We need a rolling jack that sits between the two runways of a four-post lift and raises one axle of the car standing on them, so garages can do wheels and brakes. Rate it for 2,722 kg, the 6,000 lb class that garages ask for, with lifting points 900 to 1,250 mm apart. Closed, the pads should stand no more than 210 mm above the jack's underside. I want at least 180 mm of powered rise, and at least 500 mm under the car with extensions fitted. A full lift at full load should take under 90 seconds. The mechanic works it by foot, hands free, and may put 800 N on the control. At full height, and at one height below that, it must stand safely with no pressure in it at all. Keep it under 175 kg.

It has to fit what garages already have. Each runway carries a rail along its inner side: a channel 19 mm deep and 28.6 mm wide over its upstanding lip, which is up to 6 mm thick. Between the backs of those channels the gap is anything from 820 to 1,250 mm. Empty, the jack must roll along by hand; loaded, it must stay put. Shop air is 4.8 to 7.9 bar. Garages own lift extensions with pegs 38.1 mm in diameter and 30 mm long, and those should fit. Expect wet floors and road salt.

We'd sell about 1,500 a year, and I want each one built for €1,200 or less. We're a welding and turning shop with no foundry. The budget runs to a few simple moulds at most, and we tap metric and G threads only.

The designer's answer:

**What the load does**

The rated 2,722 kg is 26.7 kN, shared by two pads. The hard cases are the closed position, where there is little height to push in; the arms right out; the carriages right out; and the lowest air pressure.

**Getting 200 mm of rise out of a low jack**

A plain upright ram would need 202 mm of stroke plus about 84 mm for piston, gland and cap. That is 286 mm, already taller than the closed jack. A scissor fits. The smallest gap of 820 mm, less room for rollers, leaves a base 720 mm long, and that takes links of 635 mm between pins. Working from 13.5 to 33.5 degrees they rise 635 × (sin 33.5° − sin 13.5°) = 202 mm. Left ends are pinned and right ends slide, so the beam stays level.

A ram pushing the sliding end would need 26.7 / tan 13.5° = 111 kN and 88 mm of stroke. Standing on the lower fixed pin and pushing a trunnion between the outer links, it needs 3.5 times the load, 94 kN, and 74 mm. I choose the second. The force falls to 2.35 times the load at the top.

The links are 15 mm laser-cut plate, 80 mm deep, the inner ones of S355 and the outer ones of S690QL. Main pins are 28 mm in 42CrMo4, running in steel-backed PTFE bushes. The centre bushes bear about 47.4 kN / (28 × 15) = 113 MPa, or about 128 with friction, against a limit of 140. That margin rests on a guessed friction, so the bushes need a wear run at full load before release.

**Turning 4.8 bar of air into 94 kN**

Air acting directly would need a piston 500 mm across. Air driving a small oil pump is compact. A 55 mm bore needs 94,400 / 2,376 = 39.7 MPa, or 397 bar, and I estimate 450 with friction. A 50 mm bore would need 481 bar before friction, too close to the 500 bar relief setting. The barrel is 70 mm outside and passes between inner links 72 mm apart.

The air piston is 63 mm and the plunger 5 mm. At 4.8 bar, less 262 N of return spring, they give (1,496 − 262) / 19.6 = 63 MPa, or 630 bar before seal friction. A 6 mm plunger would give only 436 bar and stall. The price is time: 74 mm of ram takes about 450 strokes of 20 mm.

The motor reverses itself. At the end of the stroke the piston's rear seal stands in a bypass, and air gets under a small piston that throws an exhaust shuttle open. A spring drives the air piston back, and the air head pushes the shuttle shut.

**One foot for up, hold and down**

The toe of a treadle opens the air valve; the heel pushes a ball off a 1.6 mm seat, which takes 100 N at 500 bar. With the foot off, springs close both. A 0.8 mm orifice in the cylinder's own port limits the lowering speed, even if the hose bursts. The treadle is glass-filled nylon, and under the toe it lands on the valve block, so the valve stem never carries the mechanic's weight.

**Standing without pressure**

Trapped oil can leak away, so a pawl hooks a 38 mm bar between the outer links, at beam heights of 329 and 411 mm. At the lower one the bar pushes with about 70 kN, which the pawl takes in compression. The notches are hooked, so the load must be pumped off before the handle lifts the pawl. The ram has 3 mm of stroke left above the top lock for that.

**Rolling empty, standing still loaded**

Rollers that carried the load would see 7 kN each. The axle has to be notched to clear the rail's lip, and that would put about 770 MPa in the notch. So the rollers carry only the empty jack, on four springs preloaded to about 590 N each against an average of 380 N. Under a vehicle the carriages sink 5 mm and bars sit down on the lips, where friction holds the jack.

The carriages' legs are 25 by 60 mm flat bars in 75 by 40 by 6 mm tubes. A bolt clamps each carriage, and its tip in a groove ends the 240 mm travel. Right out, a leg sees 13.35 kN × 264 mm / 2 / 13,660 mm³ = 129 MPa; the tube's mouth, where it pries, is yet to be calculated.

**Arms that reach 700 mm from a 720 mm beam**

Arms placed end to end would be 360 mm long and keep only 63 mm of grip when 297 mm out. Instead each arm is a fork of two 700 mm bars, one fork nesting inside the other, with about 400 mm still guided. Right out, a bar sees 13.35 kN × 339 mm / 2 / 12,000 mm³ = 189 MPa. The relief valve lets the raised jack lift an estimated 45 kN, or 318 MPa. Bars 50 mm deep would then reach 458 MPa and yield, so they are 60 mm. Even these come close to the 345 MPa at which S355 yields when 20 mm thick, so loading the arms to 45 kN must show that they stay straight.

Sockets of 38.5 mm take the garages' pegs. Bare pads reach only 440 mm, so two pairs of adapters, 50.8 and 76.2 mm high, come with the jack and store, stacked, in two holes of the pump's tray. Their pegs then reach 15 mm below the base, so they come out before the jack is set on a floor.

**What 1,500 a year and €1,200 allow**

The cost aim and the missing foundry rule out castings. The frame is sawn bar and tube, laser-cut plate and one bent beam, MIG welded in fixtures and powder coated. Paired pivots in welded frames are reamed in line after welding, so weld distortion does not reach them. The scissor's pins and shafts are turned from heat-treated bar and zinc plated. Pump blocks are sawn or milled, with straight drillings.

Moulds go only where they save most: the HDPE tank, the treadle and the pad rubbers. The gasket and trip buffer are cut on steel-rule dies. Seals, bushes, check and relief valves, hose and fasteners are bought. Ports are G 1/4.

**Putting it together**

Weld and coat the frames, then press in the bushes. Build the cylinder. Join the links on the centre shaft with the trunnion between them, feed the scissor into the base, and pin it and the cylinder through holes in the side tubes. Add the pawl, beam and arms. Each axle goes in at the foot of its slot under a slack spring, and the tower bolt draws it up. The pump is built on its cover, closed into the tank and bolted on as a unit. Then connect the hose, fill, bleed, check the relief pressure and test both locks.

**Check against the brief**

- Load of 2,722 kg: to be tested. By hand the outer link sees 300 to 320 MPa at rated load, in the 7 mm beside the trunnion's bore, and the arms' guide floors see an estimated 120 to 240 MPa. At the relief valve's 45 kN that becomes at most 320 × 45 / 26.7 = 539 MPa in the links and 240 × 45 / 26.7 = 404 MPa in the floors. S355 would yield at 355, so both are cut from S690QL, yield 690 MPa. The steel costs more, the floors' welds need a trial and a fatigue sum, and the floors want a proof load.
- Air from 4.8 to 7.9 bar: enough by calculation; to be tested.
- Full lift under 90 s: to be tested; I estimate 45 to 60 s on 7 bar. The time on 4.8 bar, the slowest case, has still to be worked out.
- Lifting points 900 to 1,250 mm: met, 804 to 1,398.
- Pads at 210 mm closed: missed, 238. Reaching 210 needs links at about 11 degrees, where the ram needs 450 bar before friction and a shorter cylinder. I keep the lifting force and the deep arms. A larger bore would need a wider barrel and scissor, so I ask the buyer: will 238 mm do?
- Rise of 180 mm: met, 202 to the top lock.
- 500 mm with extensions: met, 567.
- Standing without pressure at two heights: provided; the lock and its lugs are to be load tested, and the lower acetal blocks, which bear about 17 kN each on the lower lock, checked for creep.
- Worked by foot, hands free: met for raising; missed for lowering, where a hand must lift the lock's handle. A separate pedal beside the treadle's heel must lift the pawl by a cable: the foot presses it first and then the heel to lower the jack, but the heel alone to set the load on the lock. The pedal's pivot and the cable's run to the pawl have to be worked out, and whether one foot can hold both down is to be tried.
- 800 N on the control: to be tested.
- Runway gaps 820 to 1,250 mm: met, about 810 to 1,290.
- Rail channel: met; the roller is 15 mm wide, and the lip, up to 6 mm thick, has 7.3 mm to pass through.
- Rolls empty, stays put loaded: to be tested on a lift.
- Pegs of 38.1 by 30 mm: met, with sockets 38.5 by 32.
- Mass under 175 kg: met, about 155 without oil.
- Wet and salt: to be tested. The slide tracks, the leg grooves and the guides of arms and axles are bare, greased steel and need regreasing.
- €1,200: not costed; parts and hours must be priced before release. Stock sections, few moulds and bought hydraulics serve it.

I have yet to put the pawl's pedal into the model below. It holds up the release, as does the buyer's answer on the pads.

design.py (build123d, millimetres) builds the pieces and their assembly, and ends with product, the parts list, where each made piece names the folder of its shop programs. Its other words: bodies: what moves as one, the first standing still; joins: how the copies of a body hold; joints: a tree, each at 0 in the pose drawn; stops: copies that meet at the end of a range; loops: pins that close a linkage; followers: pushed along until they touch; springs: their two ends; cables: drawn only; order: each copy with the way it comes from, and how far; show: about six seconds of the product at work; carries: the load of its use; yearly: how many are made in a year; spec: the ratings, loads, sizes and flows of such a product. Part 1 of 3:

FILE: design.py
"""Rolling bridge jack, 2,722 kg, with an air-over-oil treadle pump."""
from collections import namedtuple
from math import atan2, copysign, cos, degrees, dist, pi, radians, sin, sqrt, tan

from build123d import *


# Base
LENGTH = 720
TUBE_W, TUBE_H, TUBE_WALL, TUBE_R = 40, 75, 6, 12  # corners to EN 10219
INSIDE = 180  # between the tubes
TUBE_Y, OUTSIDE_Y = (INSIDE + TUBE_W) / 2, INSIDE / 2 + TUBE_W
ACCESS_D, WIDTH_BOLT_X, NUT_PILOT = 28, 260, 14.8  # the hole that centres a DIN 929 weld nut
FLOOR_T, TRACK_L, STRAP_W, STRAP_X = 8, 200, 80, -200
FLOOR_W = INSIDE + 1.4  # meets the round corners of the tubes
END_BAR_W, END_BAR_H = 40, 60
END_BAR_X = LENGTH / 2 - END_BAR_W
KEEPER_W, KEEPER_T = 20, 12  # over the lower blocks
TRAY_L, TRAY_W, TRAY_T, TRAY_X, TRAY_Z, TRAY_GAP = 476, 194, 4, 38, 15, 6
TRAY_BOLT_Y = -153
TRAY_BOLTS = [(x, TRAY_BOLT_Y) for x in (-163, 40, 261)]
STORE_HOLES = [(170, -196), (226, -196)]
GATE_HOLE_D = 12  # in the tray, clears the gate's vestige under the middle of the tank
TAB_W, TAB_L, TAB_T = 30, 165, 10  # under the tray

# Scissor; the angles are those of the links above the level
PLATE_T, HALF_LINK, LINK_DEPTH, LINK_STRAIGHT, LINK_BLEND, END_R, FOOT_R = 15, 317.5, 80, 165, 600, 21, 30
FOOT_X, FOOT_Z = -320, 31
RAISED, CLOSED, LOW_LOCK = 33.5, 13.5, 25
INNER_Y, OUTER_Y = 43.5, 59.5
PIN_D, BUSH_D, PLAY = 25, 28, 0.05
MAIN_PIN_D, MAIN_BUSH_D = 28, 32  # at the foot and the centre, which carry the ram
SLEEVE_D, SLEEVE_WALL = 48, 5
TRUNNION_AT, TRUNNION_D, TRUNNION_FLATS = (-112, 15), 55, 40
TRUNNION_PIN_D, TRUNNION_BUSH_D, NECK_D, NECK_R, EYE_BUSH_L = 32, 36, 38, 3, 30
LOCK_BAR_AT, LOCK_BAR_D = 272.5, 38
BLOCK_L, BLOCK_R, BLOCK_SOLE, BLOCK_BORE, BLOCK_PRESS = 42, 3, 23, 24, 0.05
LOWER_BLOCK_T, UPPER_BLOCK_T, UPPER_BLOCK_L = 22, 17, 60
LOWER_BLOCK_Y = INSIDE / 2 - 0.5 - LOWER_BLOCK_T
INNER_GAP, INNER_FACE, OUTER_GAP, OUTER_FACE = (y + s * PLATE_T / 2 for y in (INNER_Y, OUTER_Y) for s in (-1, 1))

# Cylinder, measured along it from the foot pin
BARREL_D, BORE, ROD_D, STROKE = 70, 55, 35, 77
EYE_D, EYE_W, EYE_FLAT, PISTON_L = 52, 70, 21, 26
CAP_T, CAP_PORT, CAP_SPIGOT, ORIFICE_AT = 30, 12, 18, 16  # the port and the piston keep away from the barrel's weld
GLAND_NOSE, GLAND_THREAD, GLAND_FLANGE, GLAND_M, ROD_M, ROD_STUB = 8, 17, 3, 58, (12, 1.25), 15
CUP_GROOVE, GUIDE_GROOVE, WIPER = (45, 3, 8), (52, 13.5, 9.7), (45, 7)  # root, from, width
BARREL_AT = EYE_FLAT + CAP_T
GLAND_AT = BARREL_AT + CAP_SPIGOT + PISTON_L + STROKE
BARREL_L = GLAND_AT + GLAND_NOSE + GLAND_THREAD - BARREL_AT
PORT_SEAT = BARREL_D / 2 - 2

# Lock
PAWL_AT, PAWL_T, PAWL_PIN_HEAD, PAWL_LIFT, HUB_R, LUG_R, LUG_T = (329, 91), 25, 30, 16, 21, 25, 25
NOSE_SLOPE, LOW_TILT, UNLOAD = 6.5, 5, 2  # the lock bar's path, the pawl's lift in the low notch, the stroke that frees it
LUG_Y = (PAWL_T + LUG_T) / 2 + 0.7
HANDLE_D, HANDLE_AT, HANDLE_REACH, HANDLE_DROP, HANDLE_R, HANDLE_LEAN = 10, (-46, 5), 190, 70, 15, 8
RIB_T, RIB_L, RIB_H = 6, 75, 12  # under the handle

# Beam, arms and pads
BEAM_W, BEAM_H, BEAM_T, BEAM_R, PIN_DROP = 256, 67.5, 6, 6, 30
BAR_T, BAR_H, BAR_R, BAR_L, ARM_TRAVEL, STOP_FROM_TAIL, STOP_HEAD = 20, 60, 3, 700, 297, 45, 10
BEAD, WELD_LAP, BAR_BEVEL = 4, 1.5, 8  # the fillet inside the webs, the lap of an open corner, the groove at an arm's head
WEB_Y = OUTER_FACE + BEAD - 1
ARM_PLAY, ARM_HEAD_T, GUIDE_T = 1.8, 18, 8
NARROW_Y = WEB_Y + BEAM_T + ARM_PLAY + BAR_T / 2
WIDE_Y = NARROW_Y + BAR_T + ARM_PLAY
BAR_Z = -BEAM_H + 0.5 + BAR_H / 2  # below the top of the beam
LEDGE_X, LEDGE_Y, TOP_LUG_W, TOP_LUG_H = 165, 53, 40, 45
SOCKET_D, SOCKET_H, DRAIN_D, SPACER_W = 48, 46, 8, 50
PAD_X = LENGTH / 2 + ARM_HEAD_T + SOCKET_D / 2
PEG_D, PEG_L, PEG_BORE, PEG_DEPTH = 38.1, 30, 38.5, 32  # 1 1/2 inch lift adapter peg
ADAPTER_D, TALL, SHORT = 46, 76.2, 50.8
COLLAR_H, DISH_D, DISH_T, DISH_BORE, RUBBER_D, RUBBER_T, RUBBER_SEAT = 12, 124, 14, 30, 114, 12, 2
RUBBER_SCREWS, SCREW_SINK = [(-35, 0), (35, 0)], 4

# Carriages, measured outward from the inner face of the end plate
LEFT_OUT, RIGHT_OUT, CARRIAGE_TRAVEL = 9, 80, 240
LEG_T, LEG_H, LEG_L, LEG_BEVEL, GROOVE_W, GROOVE_DEPTH = 25, 60, 355, 5, 13, 5
LEG_Y = INSIDE / 2 + TUBE_WALL + 0.8 + LEG_T / 2
END_T, END_W, END_H = 10, 410, 108
AXLE_Y, AXLE_Z, AXLE_D, AXLE_HEAD_D, AXLE_HEAD_L, AXLE_L, SINK = 185, 65.5, 15, 32, 27, 45, 6
ROLLER_D, ROLLER_W, ROLLER_X, DISC_D, DISC_T = 44, 15, 24, 50, 6
ROLLER_PIN_D, ROLLER_BORE = 12, 14
RAIL_DEPTH, LIP_GAP = 19, 7.5  # the lift's rail channel, 1 1/8 x 3/4 inch: its lip, up to 6 thick, passes between disc and roller
TOWER_D, TOWER_H, TOWER_Z = 27, 57, 88
TOWER_BORE, TOWER_CAP, TOWER_GUIDE, TOWER_BOLT_L, TOWER_BOLT_THREAD = 21, 12, 12.5, 90, 23
SPRING_FLAT, PRELOAD = 11, 12  # above the axle's centre; how far the tower bolt draws the axle up against its spring
REST_W, REST_H, REST_L = 20, 20, 300
LIP_Z = AXLE_Z - ROLLER_D / 2 + RAIL_DEPTH
CLIP_X = ROLLER_X + ROLLER_W + 0.2

# Pump, measured from the middle of the top of its cover
PUMP_X, PUMP_Y = -7, -268
TANK_H, TANK_WALL, TANK_FOOT, TANK_TOP, TANK_RIM, RIM_H, TANK_R = 107, 4, (243, 117), (251, 125), (256, 130), 9, 8
SIDE_PANEL, PANEL_H, PANEL_DEPTH = (215, 201), 77, 5  # widths at foot and top
END_PANEL = (80, 76)
COVER, COVER_T, COVER_Z, GASKET_T, GASKET_GAP = (249, 123), 4, 106, 2, 1.7
# The four end screws stand over the end panels, as bosses in the corners would be solid
LID_SCREWS = [(x, s * y) for x, y in ((-118.5, 32), (0, 55), (118.5, 32)) for s in (-1, 1)]
FOOT_SCREWS = [(x, y) for x in (-70, 70) for y in (-35, 35)]
RELEASE_X, AIR_X, FILLER_AT, FILLER_H = -94, 91, (-99, -44), 8
VALVE_W, VALVE_H, SCREW_SEAT = 46, 30, 23.5
RELEASE_ENDS, PORT_TILT, PORT_Z, AIR_ENDS, COLLAR, INLET_Z = (-26, 71), 15, 15, (-14, 29), (22, 34), 18.5
RELEASE_SCREWS = [(x, y) for x in (-10, 16) for y in (-15, 15)]
AIR_SCREWS = [(9, -15), (9, 15)]
RETURN_Y, RETURN_Z, MUFFLER_AT, SEAL_DEPTH, RETURN_SEAL_DEPTH = 14, 19, (22, 30), 1.5, 1.2
BALL_D, SEAT_D, SEAT_Z, BALL_LIFT, PIN_TOP, STEM_TOP, CHAMBER_H, SPRING_POCKET = 4, 1.6, 14.5, 1.5, 38, 41, 9, 12
PIN_BORE, PIN_HEAD, HEEL_PLAY = 6.2, 8, 0.8  # the play lets the ball seat
TRANSFER_D, TRANSFER_SEAT, TRANSFER_POCKET, TRANSFER_GROOVE, BACK_UP = 12, 7, 9, (9.6, 1.5, 3.3), 1.2
TRANSFER_L = 2 * TRANSFER_SEAT + COVER_T - 0.5
VALVE_DEPTH, VALVE_THREAD = 30, 10  # the valves reach in to the plunger, so that little oil stands still and the pump primes
BALL_Z = SEAT_Z - sqrt(BALL_D**2 - SEAT_D**2) / 2
HEAD, BODY_ENDS, HEAD_ENDS, RECESS, HEAD_RECESS, TIE, TIE_SINK = 75, (-18, 54), (-56, 16), 7, 44, 29.5, 10
AIR_BORE, AIR_TUBE_D, PLUNGER_D, PUMP_STROKE, AIR_PISTON_L, AIR_STEM_L = 63, 70, 5, 20, 31, 50
PISTON_SEALS, BYPASS_SPAN, BYPASS_D, BUFFER = (4.5, 4.5 + PUMP_STROKE), 6, 1.5, (42, 62, 4)
SHUTTLE_D, SHUTTLE_HEAD, SHUTTLE_LIFT, SHUTTLE_SINK, THROAT_D, SEAT_RIM = 16, 5, 3, 9.6, 12, (44, 4)
PILOT_D, PILOT_FLOOR, PILOT_L, PLENUM_AT = 20, 7, 6, 19  # in the air piston, from its front
NUT_DEPTH, CUP_POCKET, PLUNGER_L, PLUNGER_GRIP, AIR_WAY, JET_AT = 13, 6, 80, 15, 16, (6.5, 15)
MOTOR_FRONT, MOTOR_BACK = RELEASE_X + BODY_ENDS[1] - RECESS, AIR_X + HEAD_ENDS[0] + HEAD_RECESS
PISTON_FRONT = MOTOR_BACK - SHUTTLE_HEAD - AIR_PISTON_L
TIES = [(y, z) for y in (-TIE, TIE) for z in (-TIE, TIE)]
PIVOT_AT, PIVOT_D, TREADLE_W, TREADLE_T = (-62, 22), 8, 90, 4
TREAD = [(-126.5, 59), (-90, 60), (-49, 44), (111, 84)]  # heel to toe
SKIRT = [(117, 64), (117, 61), (-58, 11), (-70, 14), (-101, 55), (-127, 55)]  # toe to heel
GRIPS, GRIP_PITCH = 18, 7.5
G14 = 13.16, 1.337  # air and oil ports are G 1/4, as the shop taps no NPT

X, Y, Z = Vector(1, 0, 0), Vector(0, 1, 0), Vector(0, 0, 1)
UP = (Align.CENTER, Align.CENTER, Align.MIN)
CUT = Mode.SUBTRACT
POINT = tan(radians(31))  # of a 118 degree drill
LEAD = 1  # depth of the 60 degree cone that takes a seal into its bore
Drilling = namedtuple("Drilling", "at along d depth thread flat ream lead", defaults=(None, False, False, False))


def swung(point, angle, origin=(0, 0)):
    """A point of the side view, turned anticlockwise and set off from origin."""
    c, s = cos(radians(angle)), sin(radians(angle))
    return origin[0] + point[0] * c - point[1] * s, origin[1] + point[0] * s + point[1] * c


def on_outer_link(point, angle):
    return swung(point, -angle, swung((HALF_LINK, 0), angle, (FOOT_X, FOOT_Z)))


def ram_length(angle):
    return dist(on_outer_link(TRUNNION_AT, angle), (FOOT_X, FOOT_Z))


ROD_L = ram_length(CLOSED) - TRUNNION_FLATS / 2 - (GLAND_AT - STROKE)
RAM_OUT = ram_length(RAISED) - ram_length(CLOSED)


def stepped(*steps, start=0, mode=Mode.ADD):
    """Rounds (diameter, length), one upon the other along Z."""
    for d, length in steps:
        with Locations((0, 0, start)):
            Cylinder(d / 2, length, align=UP, mode=mode)
        start += length


def hexagon(flats, height, start=0):
    extrude(Face(Wire.make_polygon([(*swung((flats / sqrt(3), 0), a), start) for a in range(0, 360, 60)])), height, dir=Z)


def turned(*points, mode=Mode.ADD):
    """Revolves a section of (radius, z) about Z."""
    revolve(Face(Wire.make_polygon([(r, 0, z) for r, z in points])), Axis.Z, mode=mode)


def groove(root, start, width):
    turned((root / 2, start), (root, start), (root, start + width), (root / 2, start + width), mode=CUT)


def rims(part, *circles):
    """The round edges at (diameter, z)."""
    return [e for e in part.edges().filter_by(GeomType.CIRCLE) if any(dist((2 * e.radius, e.arc_center.Z), c) < 0.01 for c in circles)]


def tapped(at, along, d, pitch, length, depth=None, flat=False):
    return Drilling(at, along, round(d - pitch + 0.001, 1), depth or length + 2.5 * pitch, (d, pitch, length), flat)


def drill(holes):
    for hole in holes:
        r = hole.d / 2
        mouth = [(hole.thread[0] / 2, 0), (hole.thread[0] / 2, hole.thread[2]), (r, hole.thread[2])] if hole.thread else [(r, 0)]
        if hole.lead:
            mouth = [(r + LEAD * tan(radians(30)), 0), (r, LEAD)]
        section = dict.fromkeys([(0, 0), *mouth, (r, hole.depth), (0, hole.depth + (0 if hole.flat else r * POINT))])
        plane = Plane(hole.at, z_dir=hole.along)
        revolve(plane * Face(Wire.make_polygon([(r, 0, z) for r, z in section])), Axis(hole.at, hole.along), mode=CUT)


def flat_bar(length, width, height, holes=()):
    with BuildPart() as bar:
        Box(length, width, height)
        drill(holes)
    return bar.part


def ring(bore, outside, height):
    with BuildPart() as part:
        stepped((outside, height))
        Hole(bore / 2)
    return part.part


def shaft(*steps, holes=(), edge=1):
    """A stepped pin, centred on its length, with chamfered ends."""
    half = sum(length for _, length in steps) / 2
    with BuildPart() as pin:
        stepped(*steps, start=-half)
        chamfer(rims(pin, (steps[0][0], -half), (steps[-1][0], half)), edge)
        drill(holes)
    return pin.part


# ---- Base


def tube_holes(side):
    """The width bolt is at the left of the front tube (side -1)."""
    return [Drilling((FOOT_X, side * TUBE_W / 2, FOOT_Z - TUBE_H / 2), -side * Y, MAIN_PIN_D + 1, TUBE_W + 1, flat=True),
            Drilling((side * WIDTH_BOLT_X, side * TUBE_W / 2, 0), -side * Y, NUT_PILOT, TUBE_WALL + 1)]


def side_tube(side):
    with BuildPart() as tube:
        with BuildSketch(Plane.YZ):
            RectangleRounded(TUBE_W, TUBE_H, TUBE_R)
            RectangleRounded(TUBE_W - 2 * TUBE_WALL, TUBE_H - 2 * TUBE_WALL, TUBE_R - TUBE_WALL, mode=CUT)
        extrude(amount=LENGTH / 2, both=True)
        drill(tube_holes(side))
    return tube.part


def make_front_tube():
    return side_tube(-1)


def make_rear_tube():
    return side_tube(1)


def make_floor_plate():
    return flat_bar(TRACK_L, FLOOR_W, FLOOR_T)


def make_cross_strap():
    return flat_bar(STRAP_W, FLOOR_W, FLOOR_T)


def make_end_bar():
    return flat_bar(END_BAR_W, INSIDE, END_BAR_H)


def make_keeper():
    return flat_bar(TRACK_L - END_BAR_W, KEEPER_W, KEEPER_T)


BOSS_D, BOSS_L = 50, INSIDE / 2 - INNER_FACE - 1
BOSS_HOLES = [tapped((0, BOSS_D / 2, BOSS_L / 3), -Y, 8, 1.25, 15, 18)]


def make_foot_boss():
    with BuildPart() as boss:
        stepped((BOSS_D, BOSS_L))
        Hole(MAIN_PIN_D / 2)
        drill(BOSS_HOLES)
    return boss.part


def make_lock_lug():
    """Stands on the floor plate and reaches over the end bar; the origin is the pawl's pin."""
    floor, step, bar, end = FLOOR_T - PAWL_AT[1], FLOOR_T + END_BAR_H - PAWL_AT[1], END_BAR_X - PAWL_AT[0], LENGTH / 2 - PAWL_AT[0]
    with BuildPart() as lug:
        with BuildSketch(Plane.XZ):
            Polygon((bar - 8, floor), (bar, floor), (bar, step), (end, step), (end, 0), swung((LUG_R, 0), 35), (-LUG_R, 0), (-LUG_R, step), (bar - 8, step - 16), align=None)
            Circle(LUG_R)
            Circle(BUSH_D / 2, mode=CUT)
            with Locations((bar, step)):
                Rectangle(END_BAR_W, END_BAR_H, align=(Align.MIN, Align.MAX), mode=CUT)
        extrude(amount=LUG_T / 2, both=True)
    return lug.part


TAB_Y = -OUTSIDE_Y - TAB_L / 2
TAB_HOLES = [tapped((0, TRAY_BOLT_Y - TAB_Y, TAB_T / 2), -Z, 10, 1.5, TAB_T + 3)]


def make_tray_tab():
    """Reaches out under the pump, and takes the tread on it"""
    return flat_bar(TAB_W, TAB_L, TAB_T, TAB_HOLES)


TANK_SCREW_HEAD, TANK_FEET = 11.5, [(PUMP_X + x, PUMP_Y + y) for x, y in FOOT_SCREWS]


def make_tray():
    with BuildPart() as tray:
        with BuildSketch():
            with Locations((TRAY_X, -OUTSIDE_Y - TRAY_GAP - TRAY_W / 2)):
                RectangleRounded(TRAY_L, TRAY_W, 8)
            for places, d in ((STORE_HOLES, PEG_BORE), (TRAY_BOLTS, 11), ([(PUMP_X, PUMP_Y)], GATE_HOLE_D)):
                with Locations(*places):
                    Circle(d / 2, mode=CUT)
        extrude(amount=TRAY_T)
        with Locations(*[Pos(at) * Rot(180, 0, 0) for at in TANK_FEET]):
            CounterSinkHole(6.6 / 2, TANK_SCREW_HEAD / 2, TRAY_T, 90)
    return tray.part


# ---- Carriages

GROOVE_X, GROOVE_L = WIDTH_BOLT_X - (LENGTH + CARRIAGE_TRAVEL) / 2, CARRIAGE_TRAVEL + 12


def make_leg():
    with BuildPart() as leg:
        Box(LEG_L, LEG_T, LEG_H, align=(Align.MAX, Align.CENTER, Align.CENTER))
        chamfer(leg.edges().filter_by(Axis.X), LEG_BEVEL)  # clears the inside corners of the tube
        with BuildSketch(Plane.XZ.offset(-LEG_T / 2)):  # the width bolt's tip runs here and ends the travel
            with Locations((GROOVE_X, 0)):
                SlotOverall(GROOVE_L, GROOVE_W)
        extrude(amount=GROOVE_DEPTH, mode=CUT)
    return leg.part


def make_end_plate():
    with BuildPart() as plate:
        with BuildSketch(Plane.YZ):
            with Locations((0, (TUBE_H - LEG_H + END_H) / 2)):
                RectangleRounded(END_W, END_H, 2)
            with Locations(*[(y, AXLE_Z + (SINK - PRELOAD) / 2) for y in (-AXLE_Y, AXLE_Y)]):
                SlotOverall(AXLE_D + SINK + PRELOAD, AXLE_D + 0.6, rotation=90, mode=CUT)  # at its foot the axle goes in under the slack spring
        extrude(amount=END_T)
    return plate.part


def make_rest_bar():
    """Sits down on the lip of the rail under load"""
    return flat_bar(REST_W, REST_L, REST_H)


def make_tower():
    with BuildPart() as tower:
        stepped((TOWER_D, TOWER_H))
        chamfer(rims(tower, (TOWER_D, 0), (TOWER_D, TOWER_H)), 0.5)
        stepped((TOWER_BORE, TOWER_H - TOWER_CAP), (TOWER_GUIDE, TOWER_CAP), mode=CUT)
    return tower.part


AXLE_HOLES = [tapped((-SPRING_FLAT, 0, -TOWER_D / 2), X, 12, 1.75, SPRING_FLAT + AXLE_HEAD_D / 2 + 4)]
LIP_NOTCH = ROLLER_D / 2 - RAIL_DEPTH - 1  # below the axle's centre


def make_axle():
    """Its head carries the spring and the tower bolt, which slides in the top of the tower and keeps the axle square."""
    with BuildPart() as axle:
        stepped((AXLE_HEAD_D, AXLE_HEAD_L), (AXLE_D - PLAY, ROLLER_X), (ROLLER_PIN_D - PLAY, AXLE_L - ROLLER_X + 0.2), start=-AXLE_HEAD_L - 0.2)
        chamfer(rims(axle, (ROLLER_PIN_D - PLAY, AXLE_L), (AXLE_HEAD_D, -AXLE_HEAD_L - 0.2)), 1.5)
        groove(10, CLIP_X, 1.25)
        split(bisect_by=Plane.YZ.offset(-SPRING_FLAT))
        with Locations((LIP_NOTCH, 0, ROLLER_X - 0.2)):  # passes over the lip of the rail
            Box(AXLE_D, 2 * AXLE_D, LIP_GAP - 0.2, align=(Align.MIN, Align.CENTER, Align.MAX), mode=CUT)
        drill(AXLE_HOLES)
    return axle.part


DISC_HOLES = [tapped((DISC_D / 2, 0, DISC_T / 2), -X, 4, 0.7, (DISC_D - AXLE_D) / 2 + 1.5)]


def make_axle_disc():
    """Set just clear of the end plate, it covers the slot and takes the roller's side thrust."""
    with BuildPart() as disc:
        add(ring(AXLE_D, DISC_D, DISC_T))
        drill(DISC_HOLES)
    return disc.part


def make_roller():
    with BuildPart() as roller:
        stepped((ROLLER_D, ROLLER_W))
        chamfer(roller.edges().filter_by(GeomType.CIRCLE), 1)
        r, middle = ROLLER_D / 2, ROLLER_W / 2
        turned((r, middle - 4), (r, middle + 4), (r - 3, middle + 1.5), (r - 3, middle - 1.5), mode=CUT)
        Hole(ROLLER_BORE / 2)
    return roller.part


Spring = namedtuple("Spring", "wire outer coils free fitted")
ROLLER_SPRING_L = TOWER_Z + TOWER_H - TOWER_CAP - AXLE_Z - SPRING_FLAT
BALL_SPRING_Z = TRANSFER_L - TRANSFER_POCKET - TRANSFER_SEAT - COVER_T

SPRINGS = {
    "Roller spring": Spring(3.8, 20.5, 9, ROLLER_SPRING_L + PRELOAD, ROLLER_SPRING_L),
    "Return spring": Spring(3, 28, 16, 152, PISTON_FRONT - MOTOR_FRONT),
    "Stem spring": Spring(1, 10, 6, 31, CHAMBER_H - 2 + COVER_T + SPRING_POCKET),
    "Ball spring": Spring(0.6, 4.5, 11, 20, BALL_Z - 1.15 - BALL_SPRING_Z),
}


def make_spring(name):
    spring = SPRINGS[name]
    return ring(spring.outer - 2 * spring.wire, spring.outer, spring.fitted)


# ---- Scissor

INNER_BORES = [((-HALF_LINK, 0), MAIN_BUSH_D), ((0, 0), MAIN_BUSH_D), ((HALF_LINK, 0), BUSH_D)]
OUTER_BORES = [((-HALF_LINK, 0), BUSH_D), ((HALF_LINK, 0), BUSH_D), (TRUNNION_AT, TRUNNION_BUSH_D), ((0, 0), PIN_D), ((LOCK_BAR_AT, 0), PIN_D)]

def link_plate(left_r, bores):
    with BuildPart() as plate:
        with BuildSketch(Plane.XZ):
            with BuildLine():
                ends = []
                for way, r in ((1, END_R), (-1, left_r)):
                    taper = degrees(atan2(LINK_DEPTH / 2 - r, HALF_LINK - LINK_STRAIGHT))
                    x, z = swung((0, r), -taper, (HALF_LINK, 0))
                    ThreePointArc((way * x, z), (way * (HALF_LINK + r), 0), (way * x, -z))
                    ends.append((way * x, z))
                for up in (1, -1):
                    FilletPolyline(*[(x, up * z) for x, z in (ends[0], (LINK_STRAIGHT, LINK_DEPTH / 2), (-LINK_STRAIGHT, LINK_DEPTH / 2), ends[1])], radius=LINK_BLEND)
            make_face()
            for at, d in bores:
                with Locations(at):
                    Circle(d / 2, mode=CUT)
        extrude(amount=PLATE_T / 2, both=True)
    return plate.part


def make_inner_plate():
    return link_plate(FOOT_R, INNER_BORES)


def make_outer_plate():
    return link_plate(END_R, OUTER_BORES)


def make_centre_sleeve():
    return ring(SLEEVE_D - 2 * SLEEVE_WALL, SLEEVE_D, 2 * INNER_GAP)


JOURNAL = (PIN_D - PLAY, PLATE_T - 0.5)
CENTRE_HOLES = [tapped((0, 0, way * (OUTER_GAP + JOURNAL[1])), -way * Z, 10, 1.5, 20) for way in (1, -1)]


def make_centre_shaft():
    return shaft(JOURNAL, (MAIN_PIN_D - PLAY, 2 * OUTER_GAP), JOURNAL, holes=CENTRE_HOLES)


def make_lock_bar():
    return shaft(JOURNAL, (LOCK_BAR_D, 2 * OUTER_GAP), JOURNAL)


def make_foot_pin():
    return shaft((MAIN_PIN_D - PLAY, INSIDE - 2), edge=2)


def make_top_pin():
    return shaft((PIN_D - PLAY, 2 * (WEB_Y + BEAM_T)), edge=1)


def make_lower_shaft():
    seat = (BLOCK_BORE + BLOCK_PRESS, LOWER_BLOCK_T)
    return shaft(seat, (PIN_D - PLAY, 2 * LOWER_BLOCK_Y), seat)


def make_upper_shaft():
    seat = (BLOCK_BORE + BLOCK_PRESS, UPPER_BLOCK_T)
    return shaft(seat, (PIN_D - PLAY, 2 * INNER_FACE + 2), seat)


def make_lower_block():
    height = TUBE_H - KEEPER_T - FLOOR_T - 1
    with BuildPart() as block:
        with BuildSketch():
            with Locations((0, height / 2 - BLOCK_SOLE)):
                RectangleRounded(BLOCK_L, height, BLOCK_R)
            Circle(BLOCK_BORE / 2, mode=CUT)
        extrude(amount=LOWER_BLOCK_T / 2, both=True)
    return block.part


def make_upper_block():
    """Its outer edges are bevelled to pass the welds of the guide web."""
    with BuildPart() as block:
        with Locations((0, BEAM_T - PIN_DROP)):
            Box(UPPER_BLOCK_L, BEAM_H - BEAM_T - 1, UPPER_BLOCK_T, align=(Align.CENTER, Align.MIN, Align.CENTER))
        chamfer(block.edges().filter_by(Axis.X).group_by(Axis.Z)[-1], BEAD)
        Hole(BLOCK_BORE / 2)
    return block.part


TRUNNION_HOLES = [Drilling((TRUNNION_FLATS / 2, 0, 0), -X, 13.5, TRUNNION_FLATS + 1)]


def make_trunnion():
    # Its journals end flush with the outer plates and are not painted over
    journal, neck = (TRUNNION_PIN_D - PLAY, PLATE_T + 1), (NECK_D, OUTER_GAP - 0.5 - EYE_W / 2)
    with BuildPart() as trunnion:
        add(shaft(journal, neck, (TRUNNION_D, EYE_W), neck, journal))
        fillet(rims(trunnion, (NECK_D, -EYE_W / 2), (NECK_D, EYE_W / 2)), NECK_R)
        Box(TRUNNION_FLATS, TRUNNION_D + 2, 2 * OUTER_FACE, mode=Mode.INTERSECT)
        drill(TRUNNION_HOLES)
    return trunnion.part


# ---- Cylinder


def make_eye():
    with BuildPart() as eye:
        Cylinder(EYE_D / 2, EYE_W)
        Hole(MAIN_BUSH_D / 2)
        split(bisect_by=Plane.YZ.offset(EYE_FLAT), keep=Keep.BOTTOM)
    return eye.part


CAP_HOLES = [Drilling((-BARREL_D / 2, 0, CAP_PORT), X, 22, BARREL_D / 2 - PORT_SEAT, flat=True),
             tapped((-PORT_SEAT, 0, CAP_PORT), X, *G14, 13, ORIFICE_AT, flat=True),
             tapped((ORIFICE_AT - PORT_SEAT, 0, CAP_PORT), X, 6, 1, 8.5),  # for the orifice, which sets the speed of lowering, also if the hose bursts
             Drilling((-PORT_SEAT, 0, CAP_PORT), X, 4, PORT_SEAT + 1),
             Drilling((0, 0, CAP_T + CAP_SPIGOT), -Z, 5, CAP_T + CAP_SPIGOT - CAP_PORT + 2)]


def make_cap():
    with BuildPart() as cap:
        stepped((BARREL_D, CAP_T), (BORE - 0.2, CAP_SPIGOT))
        chamfer(rims(cap, (BARREL_D, 0), (BORE - 0.2, CAP_T + CAP_SPIGOT)), 1)
        stepped((30, 1), start=CAP_T + CAP_SPIGOT - 1, mode=CUT)
        drill(CAP_HOLES)
    return cap.part


BARREL_HOLES = [Drilling((BARREL_D / 2, 0, GLAND_AT - BARREL_AT - 3), -X, 2, 8)]  # vents the rod side


def make_barrel():
    with BuildPart() as barrel:
        stepped((BARREL_D, BARREL_L))
        chamfer(rims(barrel, (BARREL_D, 0)), 6)  # filled by the weld, which is turned flush to pass between the inner plates
        Hole(BORE / 2)
        top, core = BARREL_L - GLAND_THREAD - 1, GLAND_M / 2 - 0.8
        turned((0, top - 7), (BORE / 2, top - 7), (core, top - 4), (core, top), (GLAND_M / 2, top), (GLAND_M / 2, BARREL_L), (0, BARREL_L), mode=CUT)
        drill(BARREL_HOLES)
    return barrel.part


GLAND_L = GLAND_NOSE + GLAND_THREAD + GLAND_FLANGE
GLAND_HOLES = [Drilling((0, y, GLAND_L), -Z, 4, 5) for y in (-26, 26)]  # for a pin spanner


def make_gland():
    with BuildPart() as gland:
        stepped((BORE - 0.1, GLAND_NOSE), (GLAND_M, GLAND_THREAD), (BARREL_D - 2, GLAND_FLANGE))
        groove(GLAND_M - 2.5, GLAND_L - GLAND_FLANGE - 3, 3)
        chamfer(rims(gland, (GLAND_M, GLAND_NOSE), (BARREL_D - 2, GLAND_L), (BORE - 0.1, 0)), 1)
        stepped((ROD_D, GLAND_L - WIPER[1]), WIPER, mode=CUT)
        drill(GLAND_HOLES)
    return gland.part


PISTON_HOLES = [tapped((0, 0, PISTON_L), -Z, *ROD_M, ROD_STUB + 2, ROD_STUB + 4.5)]
SPANNER_HOLES = [Drilling((0, y, 0), Z, 4, 5) for y in (-16, 16)]  # for the pin spanner that draws it tight on the rod


def make_piston():
    with BuildPart() as piston:
        stepped((BORE - 0.2, PISTON_L))
        chamfer(piston.edges().filter_by(GeomType.CIRCLE), 0.5)
        groove(*CUP_GROOVE)
        groove(*GUIDE_GROOVE)
        drill([*PISTON_HOLES, *SPANNER_HOLES])
    return piston.part


ROD_HOLES = [tapped((0, 0, ROD_L), -Z, 12, 1.75, 23)]


def make_rod():
    with BuildPart() as rod:
        stepped((ROD_M[0], ROD_STUB), (ROD_D - 0.1, ROD_L), start=-ROD_STUB)
        chamfer(rims(rod, (ROD_M[0], -ROD_STUB), (ROD_D - 0.1, ROD_L)), 1)
        groove(ROD_M[0] - 2, -2.5, 2.5)
        drill(ROD_HOLES)
    return rod.part


# ---- Lock


def lock_seat(angle):
    x, z = on_outer_link((LOCK_BAR_AT, 0), angle)
    return x - PAWL_AT[0], z - PAWL_AT[1]


NOTCHES = [lock_seat(RAISED), swung(lock_seat(LOW_LOCK), LOW_TILT)]
PAWL_HOLES = [tapped((0, 0, HUB_R), -Z, 8, 1.25, 12, 15)]  # for the set screw that makes the pin turn with it, in the bushes of both lugs


def make_pawl():
    """The origin is its pin. Two notches hook the lock bar, so that it lifts only once the load is pumped off it."""
    r, (high, low) = LOCK_BAR_D / 2 + PLAY, NOTCHES
    first, second = high[1] - 2.5, low[1] + 2
    crown, nose = (swung((x, r), -NOSE_SLOPE, high) for x in (0, -12))
    tail = swung((21, FLOOR_T + END_BAR_H - PAWL_AT[1]), PAWL_LIFT)  # meets the end bar when lifted
    with BuildPart() as pawl:
        with BuildSketch(Plane.XZ):
            Polygon(nose, crown, (high[0], first), (high[0] + r + 5, first), swung((r, 0), 112, low), (low[0], second),
                    (low[0] + r + 5, second), (-14, -HUB_R), (0, -HUB_R), tail, swung((HUB_R, 0), 20), (-15, 10), (HANDLE_AT[0], HANDLE_AT[1] - 1), (nose[0], nose[1] + 7), align=None)
            Circle(HUB_R)
            with Locations(high, low):
                Circle(r, mode=CUT)
            with Locations(HANDLE_AT):
                Circle(HANDLE_D / 2 + 0.1, mode=CUT)
            Circle(PIN_D / 2, mode=CUT)
        extrude(amount=PAWL_T / 2, both=True)
        drill(PAWL_HOLES)
    return pawl.part


PAWL_PIN_L = 2 * LUG_Y + LUG_T + 0.6
PAWL_PIN_HOLES = [tapped((0, 0, PAWL_PIN_L), -Z, 12, 1.75, 17)]


def make_pawl_pin():
    with BuildPart() as pin:
        stepped((PAWL_PIN_HEAD, 4), (PIN_D - PLAY, PAWL_PIN_L), start=-4)
        chamfer(rims(pin, (PAWL_PIN_HEAD, -4), (PIN_D - PLAY, PAWL_PIN_L)), 1)
        drill(PAWL_PIN_HOLES)
    return pin.part


def make_handle():
    with BuildPart() as handle:
        with BuildLine():
            FilletPolyline((0, PAWL_T / 2, 0), (0, -HANDLE_REACH, 0), (0, -HANDLE_REACH, -HANDLE_DROP), radius=HANDLE_R)
        with BuildSketch(Plane.XZ.offset(-PAWL_T / 2)):
            Circle(HANDLE_D / 2)
        sweep()
        chamfer(handle.faces().filter_by(GeomType.PLANE).edges(), 1)
    return handle.part


def make_handle_rib():
    return flat_bar(RIB_T, RIB_L, RIB_H)


# ---- Beam, arms and pads; the origin of the beam and its guides is the middle of its top

BEAM_HOLES = [Drilling((FOOT_X, side * BEAM_W / 2, -PIN_DROP), -side * Y, ACCESS_D, BEAM_T + 1, flat=True) for side in (-1, 1)]


def make_beam():
    with BuildPart() as beam:
        with BuildSketch(Plane.YZ):
            for inset, mode in ((0, Mode.ADD), (BEAM_T, CUT)):
                with Locations((0, -BEAM_H)):
                    RectangleRounded(BEAM_W - 2 * inset, 2 * (BEAM_H - inset), BEAM_R + BEAM_T - inset, mode=mode)
            split(bisect_by=Plane.XZ.offset(BEAM_H), keep=Keep.BOTTOM)
        extrude(amount=LENGTH / 2, both=True)
        drill(BEAM_HOLES)
    return beam.part


WEB_HOLES = [Drilling((FOOT_X, -BEAM_T / 2, -PIN_DROP), Y, PIN_D, BEAM_T + 2, flat=True, ream=True)]


def make_guide_web():
    """Hangs the guide floor from the beam, and carries an end of the top pin"""
    with BuildPart() as web:
        with BuildSketch(Plane.XZ):
            with Locations((ARM_HEAD_T / 2, -(BEAM_H + BEAM_T) / 2)):
                Rectangle(LENGTH - ARM_HEAD_T, BEAM_H - BEAM_T)
        extrude(amount=BEAM_T / 2, both=True)
        drill(WEB_HOLES)
    return web.part


RIGHT_STOP_X, LEFT_STOP_X = LENGTH / 2 - BAR_L + STOP_FROM_TAIL, BAR_L - STOP_FROM_TAIL + ARM_HEAD_T - LENGTH / 2


def make_guide_floor():
    """Carries two arm bars, has a slot for the stop screw of each, and a ledge under the upper block"""
    end, inner, edge = LENGTH / 2, WEB_Y + BEAM_T - WELD_LAP, BEAM_W / 2 - BEAM_T + WELD_LAP  # open corners under web and flange, filled by the welds
    with BuildPart() as floor:
        with BuildSketch():
            Polygon((-end, inner), (LEDGE_X, inner), (LEDGE_X, LEDGE_Y), (end, LEDGE_Y), (end, edge), (-end, edge), align=None)
            with Locations((RIGHT_STOP_X + ARM_TRAVEL / 2, NARROW_Y), (LEFT_STOP_X - ARM_TRAVEL / 2, WIDE_Y)):
                SlotOverall(ARM_TRAVEL + STOP_HEAD, STOP_HEAD + 4, mode=CUT)
        extrude(amount=GUIDE_T / 2, both=True)
    return floor.part


TOP_LUG_HOLES = [Drilling((0, -INNER_FACE, TOP_LUG_H / 2 + BEAM_T - PIN_DROP), Y, PIN_D, 2 * INNER_FACE + 1, ream=True),
                 tapped((0, 0, -TOP_LUG_H / 2), Z, 8, 1.25, 12, 15)]


def make_top_lug():
    return flat_bar(TOP_LUG_W, 2 * INNER_FACE, TOP_LUG_H, TOP_LUG_HOLES)


BAR_HOLES = [tapped((STOP_FROM_TAIL - BAR_L / 2, 0, -BAR_H / 2), Z, 6, 1, 14)]


def make_arm_bar():
    with BuildPart() as bar:
        with BuildSketch(Plane.YZ):
            RectangleRounded(BAR_T, BAR_H, BAR_R)
        extrude(amount=BAR_L / 2, both=True)
        with BuildSketch(Plane.XZ):  # grooves for the welds to the head
            for z in (-BAR_H / 2, BAR_H / 2):
                with Locations((BAR_L / 2, z)):
                    RegularPolygon(BAR_BEVEL, 4)
        extrude(amount=BAR_T, both=True, mode=CUT)
        drill(BAR_HOLES)
    return bar.part


def make_arm_head():
    """The left arm's bars run outside those of the right arm"""
    return flat_bar(ARM_HEAD_T, 2 * WIDE_Y + BAR_T - 4, BAR_H)


def make_spacer():
    return flat_bar(ARM_HEAD_T, SPACER_W, BAR_H)


def make_socket():
    with BuildPart() as socket:
        stepped((SOCKET_D, SOCKET_H))
        stepped((DRAIN_D, SOCKET_H - PEG_DEPTH), (PEG_BORE, PEG_DEPTH), mode=CUT)  # the floor keeps it round under load
        chamfer(rims(socket, (SOCKET_D, 0), (SOCKET_D, SOCKET_H), (PEG_BORE, SOCKET_H)), 0.5)
    return socket.part


def adapter(height):
    with BuildPart() as part:
        stepped((PEG_D, PEG_L), (ADAPTER_D, height), start=-PEG_L)
        stepped((PEG_BORE, PEG_DEPTH), start=height - PEG_DEPTH, mode=CUT)
        chamfer(rims(part, (PEG_D, -PEG_L)), 1.5)
        chamfer(rims(part, (ADAPTER_D, 0), (ADAPTER_D, height), (PEG_BORE, height)), 0.6)
    return part.part


def make_tall_adapter():
    return adapter(TALL)


def make_short_adapter():
    return adapter(SHORT)


def make_pad_peg():
    with BuildPart() as peg:
        stepped((PEG_D, PEG_L), (ADAPTER_D, COLLAR_H), (DISH_BORE - 0.2, DISH_T - RUBBER_SEAT - 2), start=-PEG_L)
        turned((ADAPTER_D / 2, COLLAR_H - 6), (ADAPTER_D / 2 + 4, COLLAR_H - 1), (ADAPTER_D / 2 + 4, COLLAR_H), (ADAPTER_D / 2, COLLAR_H))
        chamfer(rims(peg, (PEG_D, -PEG_L)), 1.5)
    return peg.part


DISH_HOLES = [tapped((x, y, DISH_T - RUBBER_SEAT), -Z, 6, 1, DISH_T, DISH_T + 1) for x, y in RUBBER_SCREWS]


def make_pad_dish():
    with BuildPart() as dish:
        stepped((DISH_D, DISH_T))
        fillet(rims(dish, (DISH_D, 0)), 7)
        fillet(rims(dish, (DISH_D, DISH_T)), 2)
        stepped((DISH_BORE, DISH_T - RUBBER_SEAT), (RUBBER_D + 0.5, RUBBER_SEAT), mode=CUT)
        drill(DISH_HOLES)
    return dish.part


def make_pad_rubber():
    with BuildPart() as rubber:
        with BuildSketch():
            Circle(RUBBER_D / 2)
        extrude(amount=RUBBER_T, taper=2)
        fillet(rubber.edges().sort_by(Axis.Z)[-1], 1)
        with Locations(*[(x, y, RUBBER_T) for x, y in RUBBER_SCREWS]):
            Cone(13.4 / 2, 14 / 2, SCREW_SINK, align=(Align.CENTER, Align.CENTER, Align.MAX), mode=CUT)
        with Locations(*[(x, y, RUBBER_T - SCREW_SINK) for x, y in RUBBER_SCREWS]):
            CounterSinkHole(6.6 / 2, 13.4 / 2, RUBBER_T, 90)
    return rubber.part


# ---- Pump


def tank_shape(inset):
    """The tapered tub with its sunk panels, inset from the outside."""
    rim = TANK_H - RIM_H
    with BuildPart() as tub:
        for z in (inset, rim + inset):
            with BuildSketch(Plane.XY.offset(z)):
                RectangleRounded(*[a + (b - a) * z / rim - 2 * inset for a, b in zip(TANK_FOOT, TANK_TOP)], TANK_R - inset)
        loft()
        lean = degrees(atan2(TANK_TOP[1] - TANK_FOOT[1], 2 * rim))
        for turn, across, widths in zip((0, 90, 180, 270), 2 * TANK_FOOT[::-1], 2 * (SIDE_PANEL, END_PANEL)):
            with BuildSketch(Rot(0, 0, turn) * Pos(0, PANEL_DEPTH + inset - across / 2) * Rot(90 + lean, 0, 0)):
                foot, top = (width / 2 + inset for width in widths)
                Polygon((-foot, -2), (foot, -2), (top, PANEL_H + inset), (-top, PANEL_H + inset), align=None)
                fillet(vertices().group_by(Axis.Y)[-1], TANK_R + inset)
            extrude(amount=3 * PANEL_DEPTH, mode=CUT)
        fillet(faces().sort_by(Axis.Z)[0].edges(), 2)
    return tub.part


def make_tank():
    ledge = COVER_Z - COVER_T - GASKET_GAP
    with BuildPart() as room:
        add(tank_shape(TANK_WALL))
        for x, y in LID_SCREWS:  # a rib under each screw
            with BuildSketch(Plane((x, y, TANK_H), Y if x == 0 else X, Z)):
                with Locations((copysign(1.5, x or y), 0)):
                    Rectangle(12, 9)
            extrude(amount=-TANK_H, taper=-0.8, mode=CUT)
        with Locations(*FOOT_SCREWS):
            Cone(6.3, 5.7, 20, align=UP, mode=CUT)
        with BuildSketch(Plane.XY.offset(ledge)):
            RectangleRounded(COVER[0] + 1, COVER[1] + 1, TANK_R - 0.5)
        extrude(amount=RIM_H, taper=-2)
    with BuildPart() as tank:
        add(tank_shape(0))
        with BuildSketch(Plane.XY.offset(TANK_H)):
            RectangleRounded(*TANK_RIM, TANK_R + 2.5)
        extrude(amount=-RIM_H, taper=1)
        add(room.part, mode=CUT)
        with Locations(*[(x, y, ledge) for x, y in LID_SCREWS]):
            Cone(3.5 / 2, 3.9 / 2, 18, align=(Align.CENTER, Align.CENTER, Align.MAX), mode=CUT)
        with Locations(*FOOT_SCREWS):
            Cone(5.2 / 2, 4.8 / 2, 16.5, align=UP, mode=CUT)
    return tank.part


GASKET_WINDOW, GASKET_HOLE = (COVER[0] - 24, COVER[1] - 24, 8), 5


def make_gasket():
    with BuildPart() as gasket:
        with BuildSketch():
            RectangleRounded(*COVER, TANK_R - 1)
            RectangleRounded(*GASKET_WINDOW, mode=CUT)
            with Locations(*LID_SCREWS):
                Circle(GASKET_HOLE / 2, mode=CUT)
        extrude(amount=GASKET_T)
    return gasket.part

def make_cover():
    with BuildPart() as cover:
        with BuildSketch():
            RectangleRounded(*COVER, TANK_R - 1)
            for origin, places, d in ((0, LID_SCREWS, 5.5), (0, [FILLER_AT], 10), (RELEASE_X, RELEASE_SCREWS, 6.6), (RELEASE_X, [(0, RETURN_Y)], 5),
                                      (RELEASE_X, [(0, 0)], TRANSFER_D + 1), (RELEASE_X, [MUFFLER_AT], 10.5), (AIR_X, AIR_SCREWS, 6.6), (AIR_X, [(0, 0)], AIR_WAY)):
                with Locations(*[(origin + x, y) for x, y in places]):
                    Circle(d / 2, mode=CUT)
        extrude(amount=-COVER_T)
    return cover.part


def make_filler_neck():
    with BuildPart() as neck:
        add(ring(12, 20, FILLER_H))
        chamfer(rims(neck, (20, FILLER_H)), 1)
    return neck.part


def cap_screw_holes(places):
    return [h for x, y in places for h in (Drilling((x, y, VALVE_H), -Z, 6.6, VALVE_H + 1), Drilling((x, y, VALVE_H), -Z, 11, VALVE_H - SCREW_SEAT, flat=True))]


PORT_AT, PORT_WAY = (RELEASE_ENDS[0] + PORT_Z * tan(radians(PORT_TILT)), 0, PORT_Z), X.rotate(Axis.Y, PORT_TILT)

RELEASE_HOLES = [
    Drilling((0, 0, 0), Z, TRANSFER_D, TRANSFER_SEAT, flat=True, ream=True, lead=True),  # transfer tube
    Drilling((0, 0, 0), Z, BALL_D + 1, SEAT_Z, flat=True),  # ball
    Drilling((0, 0, 0), Z, SEAT_D, SEAT_Z + 2.3),  # its seat, which is coined with the ball at assembly
    Drilling((0, 0, VALVE_H), -Z, PIN_BORE, VALVE_H - RETURN_Z + 1, ream=True, lead=True),  # release pin
    Drilling((0, RETURN_Y, 0), Z, 4, RETURN_Z + 1),  # return to the tank
    Drilling((0, RETURN_Y, 0), Z, 8, RETURN_SEAL_DEPTH, flat=True),
    Drilling((0, VALVE_W / 2, RETURN_Z), -Y, 3, VALVE_W / 2),
    tapped((0, VALVE_W / 2, RETURN_Z), -Y, 5, 0.8, 6.5),  # its plug
    tapped(PORT_AT, PORT_WAY, *G14, 12, 14.2),  # outlet
    Drilling(PORT_AT, PORT_WAY, 3, 21),
    Drilling((PIVOT_AT[0] - RELEASE_X, VALVE_W / 2, PIVOT_AT[1]), -Y, PIVOT_D, VALVE_W + 1),
    *cap_screw_holes(RELEASE_SCREWS)]


def make_release_block():
    left, right = RELEASE_ENDS
    with BuildPart() as block:
        with BuildSketch(Plane.XZ):
            Polygon((left, 0), (right, 0), (right, VALVE_H), (left + VALVE_H * tan(radians(PORT_TILT)), VALVE_H), align=None)
        extrude(amount=VALVE_W / 2, both=True)
        drill(RELEASE_HOLES)
    return block.part


BODY_FLOOR = BODY_ENDS[1] - RECESS
BODY_HOLES = [
    Drilling((0, 0, 0), -Z, TRANSFER_D, TRANSFER_SEAT, flat=True, ream=True, lead=True),  # transfer tube
    tapped((0, 0, -TRANSFER_SEAT), -Z, 10, 1, VALVE_THREAD + 2, VALVE_DEPTH - TRANSFER_SEAT, flat=True),  # outlet check valve
    tapped((0, 0, -HEAD), Z, 10, 1, VALVE_THREAD + 2, VALVE_DEPTH, flat=True),  # inlet check valve
    tapped((0, -HEAD / 2, -HEAD / 2), Y, 10, 1, VALVE_THREAD + 2, VALVE_DEPTH, flat=True),  # relief valve
    Drilling((0, 0, 0), -Z, 3, HEAD / 2 - 1),  # from each to the pumping chamber
    Drilling((0, 0, -HEAD), Z, 4, HEAD / 2 - 1),
    Drilling((0, -HEAD / 2, -HEAD / 2), Y, 3, HEAD / 2 - 1),
    tapped((BODY_FLOOR, 0, -HEAD / 2), -X, 16, 1.5, 10.5, NUT_DEPTH, flat=True),  # plunger nut
    Drilling((BODY_FLOOR - NUT_DEPTH, 0, -HEAD / 2), -X, 12, CUP_POCKET, flat=True, ream=True, lead=True),  # plunger seal
    Drilling((BODY_FLOOR, 0, -HEAD / 2), -X, PLUNGER_D, BODY_FLOOR, ream=True),
    Drilling((0, RETURN_Y, 0), -Z, 4, 13),  # return to the tank
    Drilling((0, RETURN_Y, 0), -Z, 8, RETURN_SEAL_DEPTH, flat=True),
    Drilling((0, HEAD / 2, -12), -Y, 4, HEAD / 2 - RETURN_Y),
    Drilling((BODY_FLOOR, 24, -HEAD / 2), -X, 9, BODY_FLOOR - MUFFLER_AT[0] + 2),  # exhaust
    tapped((*MUFFLER_AT, 0), -Z, 10, 1, 8, HEAD / 2 + 2),
    *[tapped((x, y, 0), -Z, 6, 1, 14) for x, y in RELEASE_SCREWS],
    *[tapped((BODY_ENDS[1], y, z - HEAD / 2), -X, 6, 1, 15) for y, z in TIES]]
HEAD_HOLES = [
    Drilling((0, 0, 0), -Z, AIR_WAY + 4, SEAL_DEPTH, flat=True),  # O-ring
    Drilling((0, 0, 0), -Z, AIR_WAY, SPRING_POCKET, flat=True),
    Drilling((JET_AT[0], 0, 0), -Z, 2, HEAD / 2 - JET_AT[1] - 1),  # meters the air
    Drilling((MOTOR_BACK - AIR_X, 0, JET_AT[1] - HEAD / 2), X, 6, AIR_X + JET_AT[0] - MOTOR_BACK + 2),
    *[tapped((x, y, 0), -Z, 6, 1, 14) for x, y in AIR_SCREWS],
    *[Drilling((HEAD_ENDS[0], y, z - HEAD / 2), X, 6.6, HEAD_ENDS[1] - HEAD_ENDS[0] + 1) for y, z in TIES],
    *[Drilling((HEAD_ENDS[1], y, z - HEAD / 2), -X, 11, TIE_SINK, flat=True) for y, z in TIES]]
BODY_SEAT = Drilling((BODY_ENDS[1], 0, -HEAD / 2), -X, AIR_TUBE_D, RECESS, flat=True, lead=True)
HEAD_SEAT = Drilling((HEAD_ENDS[0], 0, -HEAD / 2), X, AIR_TUBE_D, HEAD_RECESS, flat=True, lead=True)  # closes the cylinder's bypass


def motor_head(ends, seat, holes):
    """A square block under the cover, recessed for the air cylinder"""
    with BuildPart() as head:
        with Locations((sum(ends) / 2, 0, -HEAD / 2)):
            Box(ends[1] - ends[0], HEAD, HEAD)
        drill([seat, *holes])
    return head.part


def make_pump_body():
    return motor_head(BODY_ENDS, BODY_SEAT, BODY_HOLES)


def make_air_head():
    return motor_head(HEAD_ENDS, HEAD_SEAT, HEAD_HOLES)


def make_transfer_tube():
    """Takes the oil through the cover, sealed in the reamed bores of both blocks, and carries the ball spring"""
    root, land, width = TRANSFER_GROOVE
    with BuildPart() as tube:
        stepped((TRANSFER_D - PLAY, TRANSFER_L))
        chamfer(tube.edges().filter_by(GeomType.CIRCLE), 0.7)
        for z in (land, TRANSFER_L - land - width):
            groove(root, z, width)
        stepped((3, TRANSFER_L - TRANSFER_POCKET), (BALL_D + 1, TRANSFER_POCKET), mode=CUT)
    return tube.part


AIR_BLOCK_HOLES = [
    Drilling((0, 0, 0), Z, AIR_WAY + 4, SEAL_DEPTH, flat=True),  # O-ring
    Drilling((0, 0, 0), Z, AIR_WAY, CHAMBER_H, flat=True),
    Drilling((0, 0, CHAMBER_H), Z, 8, COLLAR[1] - CHAMBER_H + 1, ream=True, lead=True),
    tapped((AIR_ENDS[1], 0, INLET_Z), -X, *G14, 11.5),
    Drilling((AIR_ENDS[1], 0, INLET_Z), -X, 4, AIR_ENDS[1]),
    *cap_screw_holes(AIR_SCREWS)]


def make_air_block():
    with BuildPart() as block:
        with BuildSketch():
            with Locations((sum(AIR_ENDS) / 2, 0)):
                Rectangle(AIR_ENDS[1] - AIR_ENDS[0], VALVE_W)
            fillet(vertices().group_by(Axis.X)[0], 12)
            fillet(vertices().group_by(Axis.X)[-1], 3)
        extrude(amount=VALVE_H)
        stepped(COLLAR)
        drill(AIR_BLOCK_HOLES)
    return block.part


# The air motor trips on a port. At the end of the working stroke the piston's rear seal stands in the bypass: air passes between the two seals
# and under the shuttle piston, which is larger than the seat and throws the shuttle wide open. Shut in there, it holds the shuttle open all the
# way back, until the front seal stands in the bypass and lets it out; the air head then pushes the shuttle shut.
MOTOR_L, STEM_SEALS, PIN_SEAL = MOTOR_BACK - MOTOR_FRONT, (11.2, 29.5), 26.5
SHOULDER = PISTON_FRONT - PUMP_STROKE - BUFFER[2] - MOTOR_FRONT
BYPASS = PISTON_FRONT + PISTON_SEALS[0] - MOTOR_FRONT
CYLINDER_SEALS = (3.2, BYPASS - 8, MOTOR_L - 3.2)
SPOKES = (X, Y, -X, -Y)
BYPASS_HOLES = [Drilling(way * AIR_TUBE_D / 2 + Z * (BYPASS + s * BYPASS_SPAN / 2), -way, BYPASS_D, 5) for way in SPOKES for s in (-1, 1)]


def make_air_cylinder():
    """Its inner shoulder carries the trip buffer; a groove outside joins two rings of holes into the bypass"""
    with BuildPart() as cylinder:
        stepped((AIR_TUBE_D - 0.1, MOTOR_L))
        stepped((58, 8), (32, SHOULDER - 8), (AIR_BORE, MOTOR_L - SHOULDER), mode=CUT)
        chamfer(rims(cylinder, (AIR_TUBE_D - 0.1, 0), (AIR_TUBE_D - 0.1, MOTOR_L)), 0.5)
        chamfer(rims(cylinder, (AIR_BORE, MOTOR_L)), LEAD)
        for z in CYLINDER_SEALS:
            groove(66.8, z - 1.35, 2.7)
        groove(AIR_TUBE_D - 1.2, BYPASS - BYPASS_SPAN / 2 - BYPASS_D, BYPASS_SPAN + 2 * BYPASS_D)
        drill(BYPASS_HOLES)
    return cylinder.part


def make_trip_buffer():
    """Stops the piston with its rear seal in the bypass"""
    return ring(*BUFFER)


AIR_PISTON_D, RIM_AT = AIR_BORE - 0.6, AIR_PISTON_L - SEAT_RIM[1]
AIR_PISTON_HOLES = [*[Drilling(way * 17.5, Z, 6, PLENUM_AT + 1) for way in SPOKES],  # exhaust
                    *[Drilling(way * AIR_PISTON_D / 2 + Z * (PILOT_FLOOR + 2), -way, 3, (AIR_PISTON_D - PILOT_D) / 2 + 1)  # to the shuttle piston
                      for way in (X.rotate(Axis.Z, 45), X.rotate(Axis.Z, 225))]]
PLUNGER_SEAT = Drilling((0, 0, -AIR_STEM_L), Z, PLUNGER_D, PLUNGER_GRIP + 2, ream=True)


def make_air_piston():
    with BuildPart() as piston:
        stepped((20, AIR_STEM_L), (AIR_PISTON_D, AIR_PISTON_L), start=-AIR_STEM_L)
        stepped((PILOT_D, PLENUM_AT - PILOT_FLOOR), (SEAT_RIM[0] - 2, RIM_AT - PLENUM_AT), SEAT_RIM, start=PILOT_FLOOR, mode=CUT)
        chamfer(rims(piston, (20, -AIR_STEM_L), (AIR_PISTON_D, 0), (AIR_PISTON_D, AIR_PISTON_L)), 0.5)
        chamfer(rims(piston, (PILOT_D, PLENUM_AT)), LEAD)
        for z in PISTON_SEALS:
            groove(57.7, z - 2, 4)
        drill([*AIR_PISTON_HOLES, PLUNGER_SEAT])
    return piston.part


SEAT_HUB_D, SEAT_PRESS = 18, 0.08
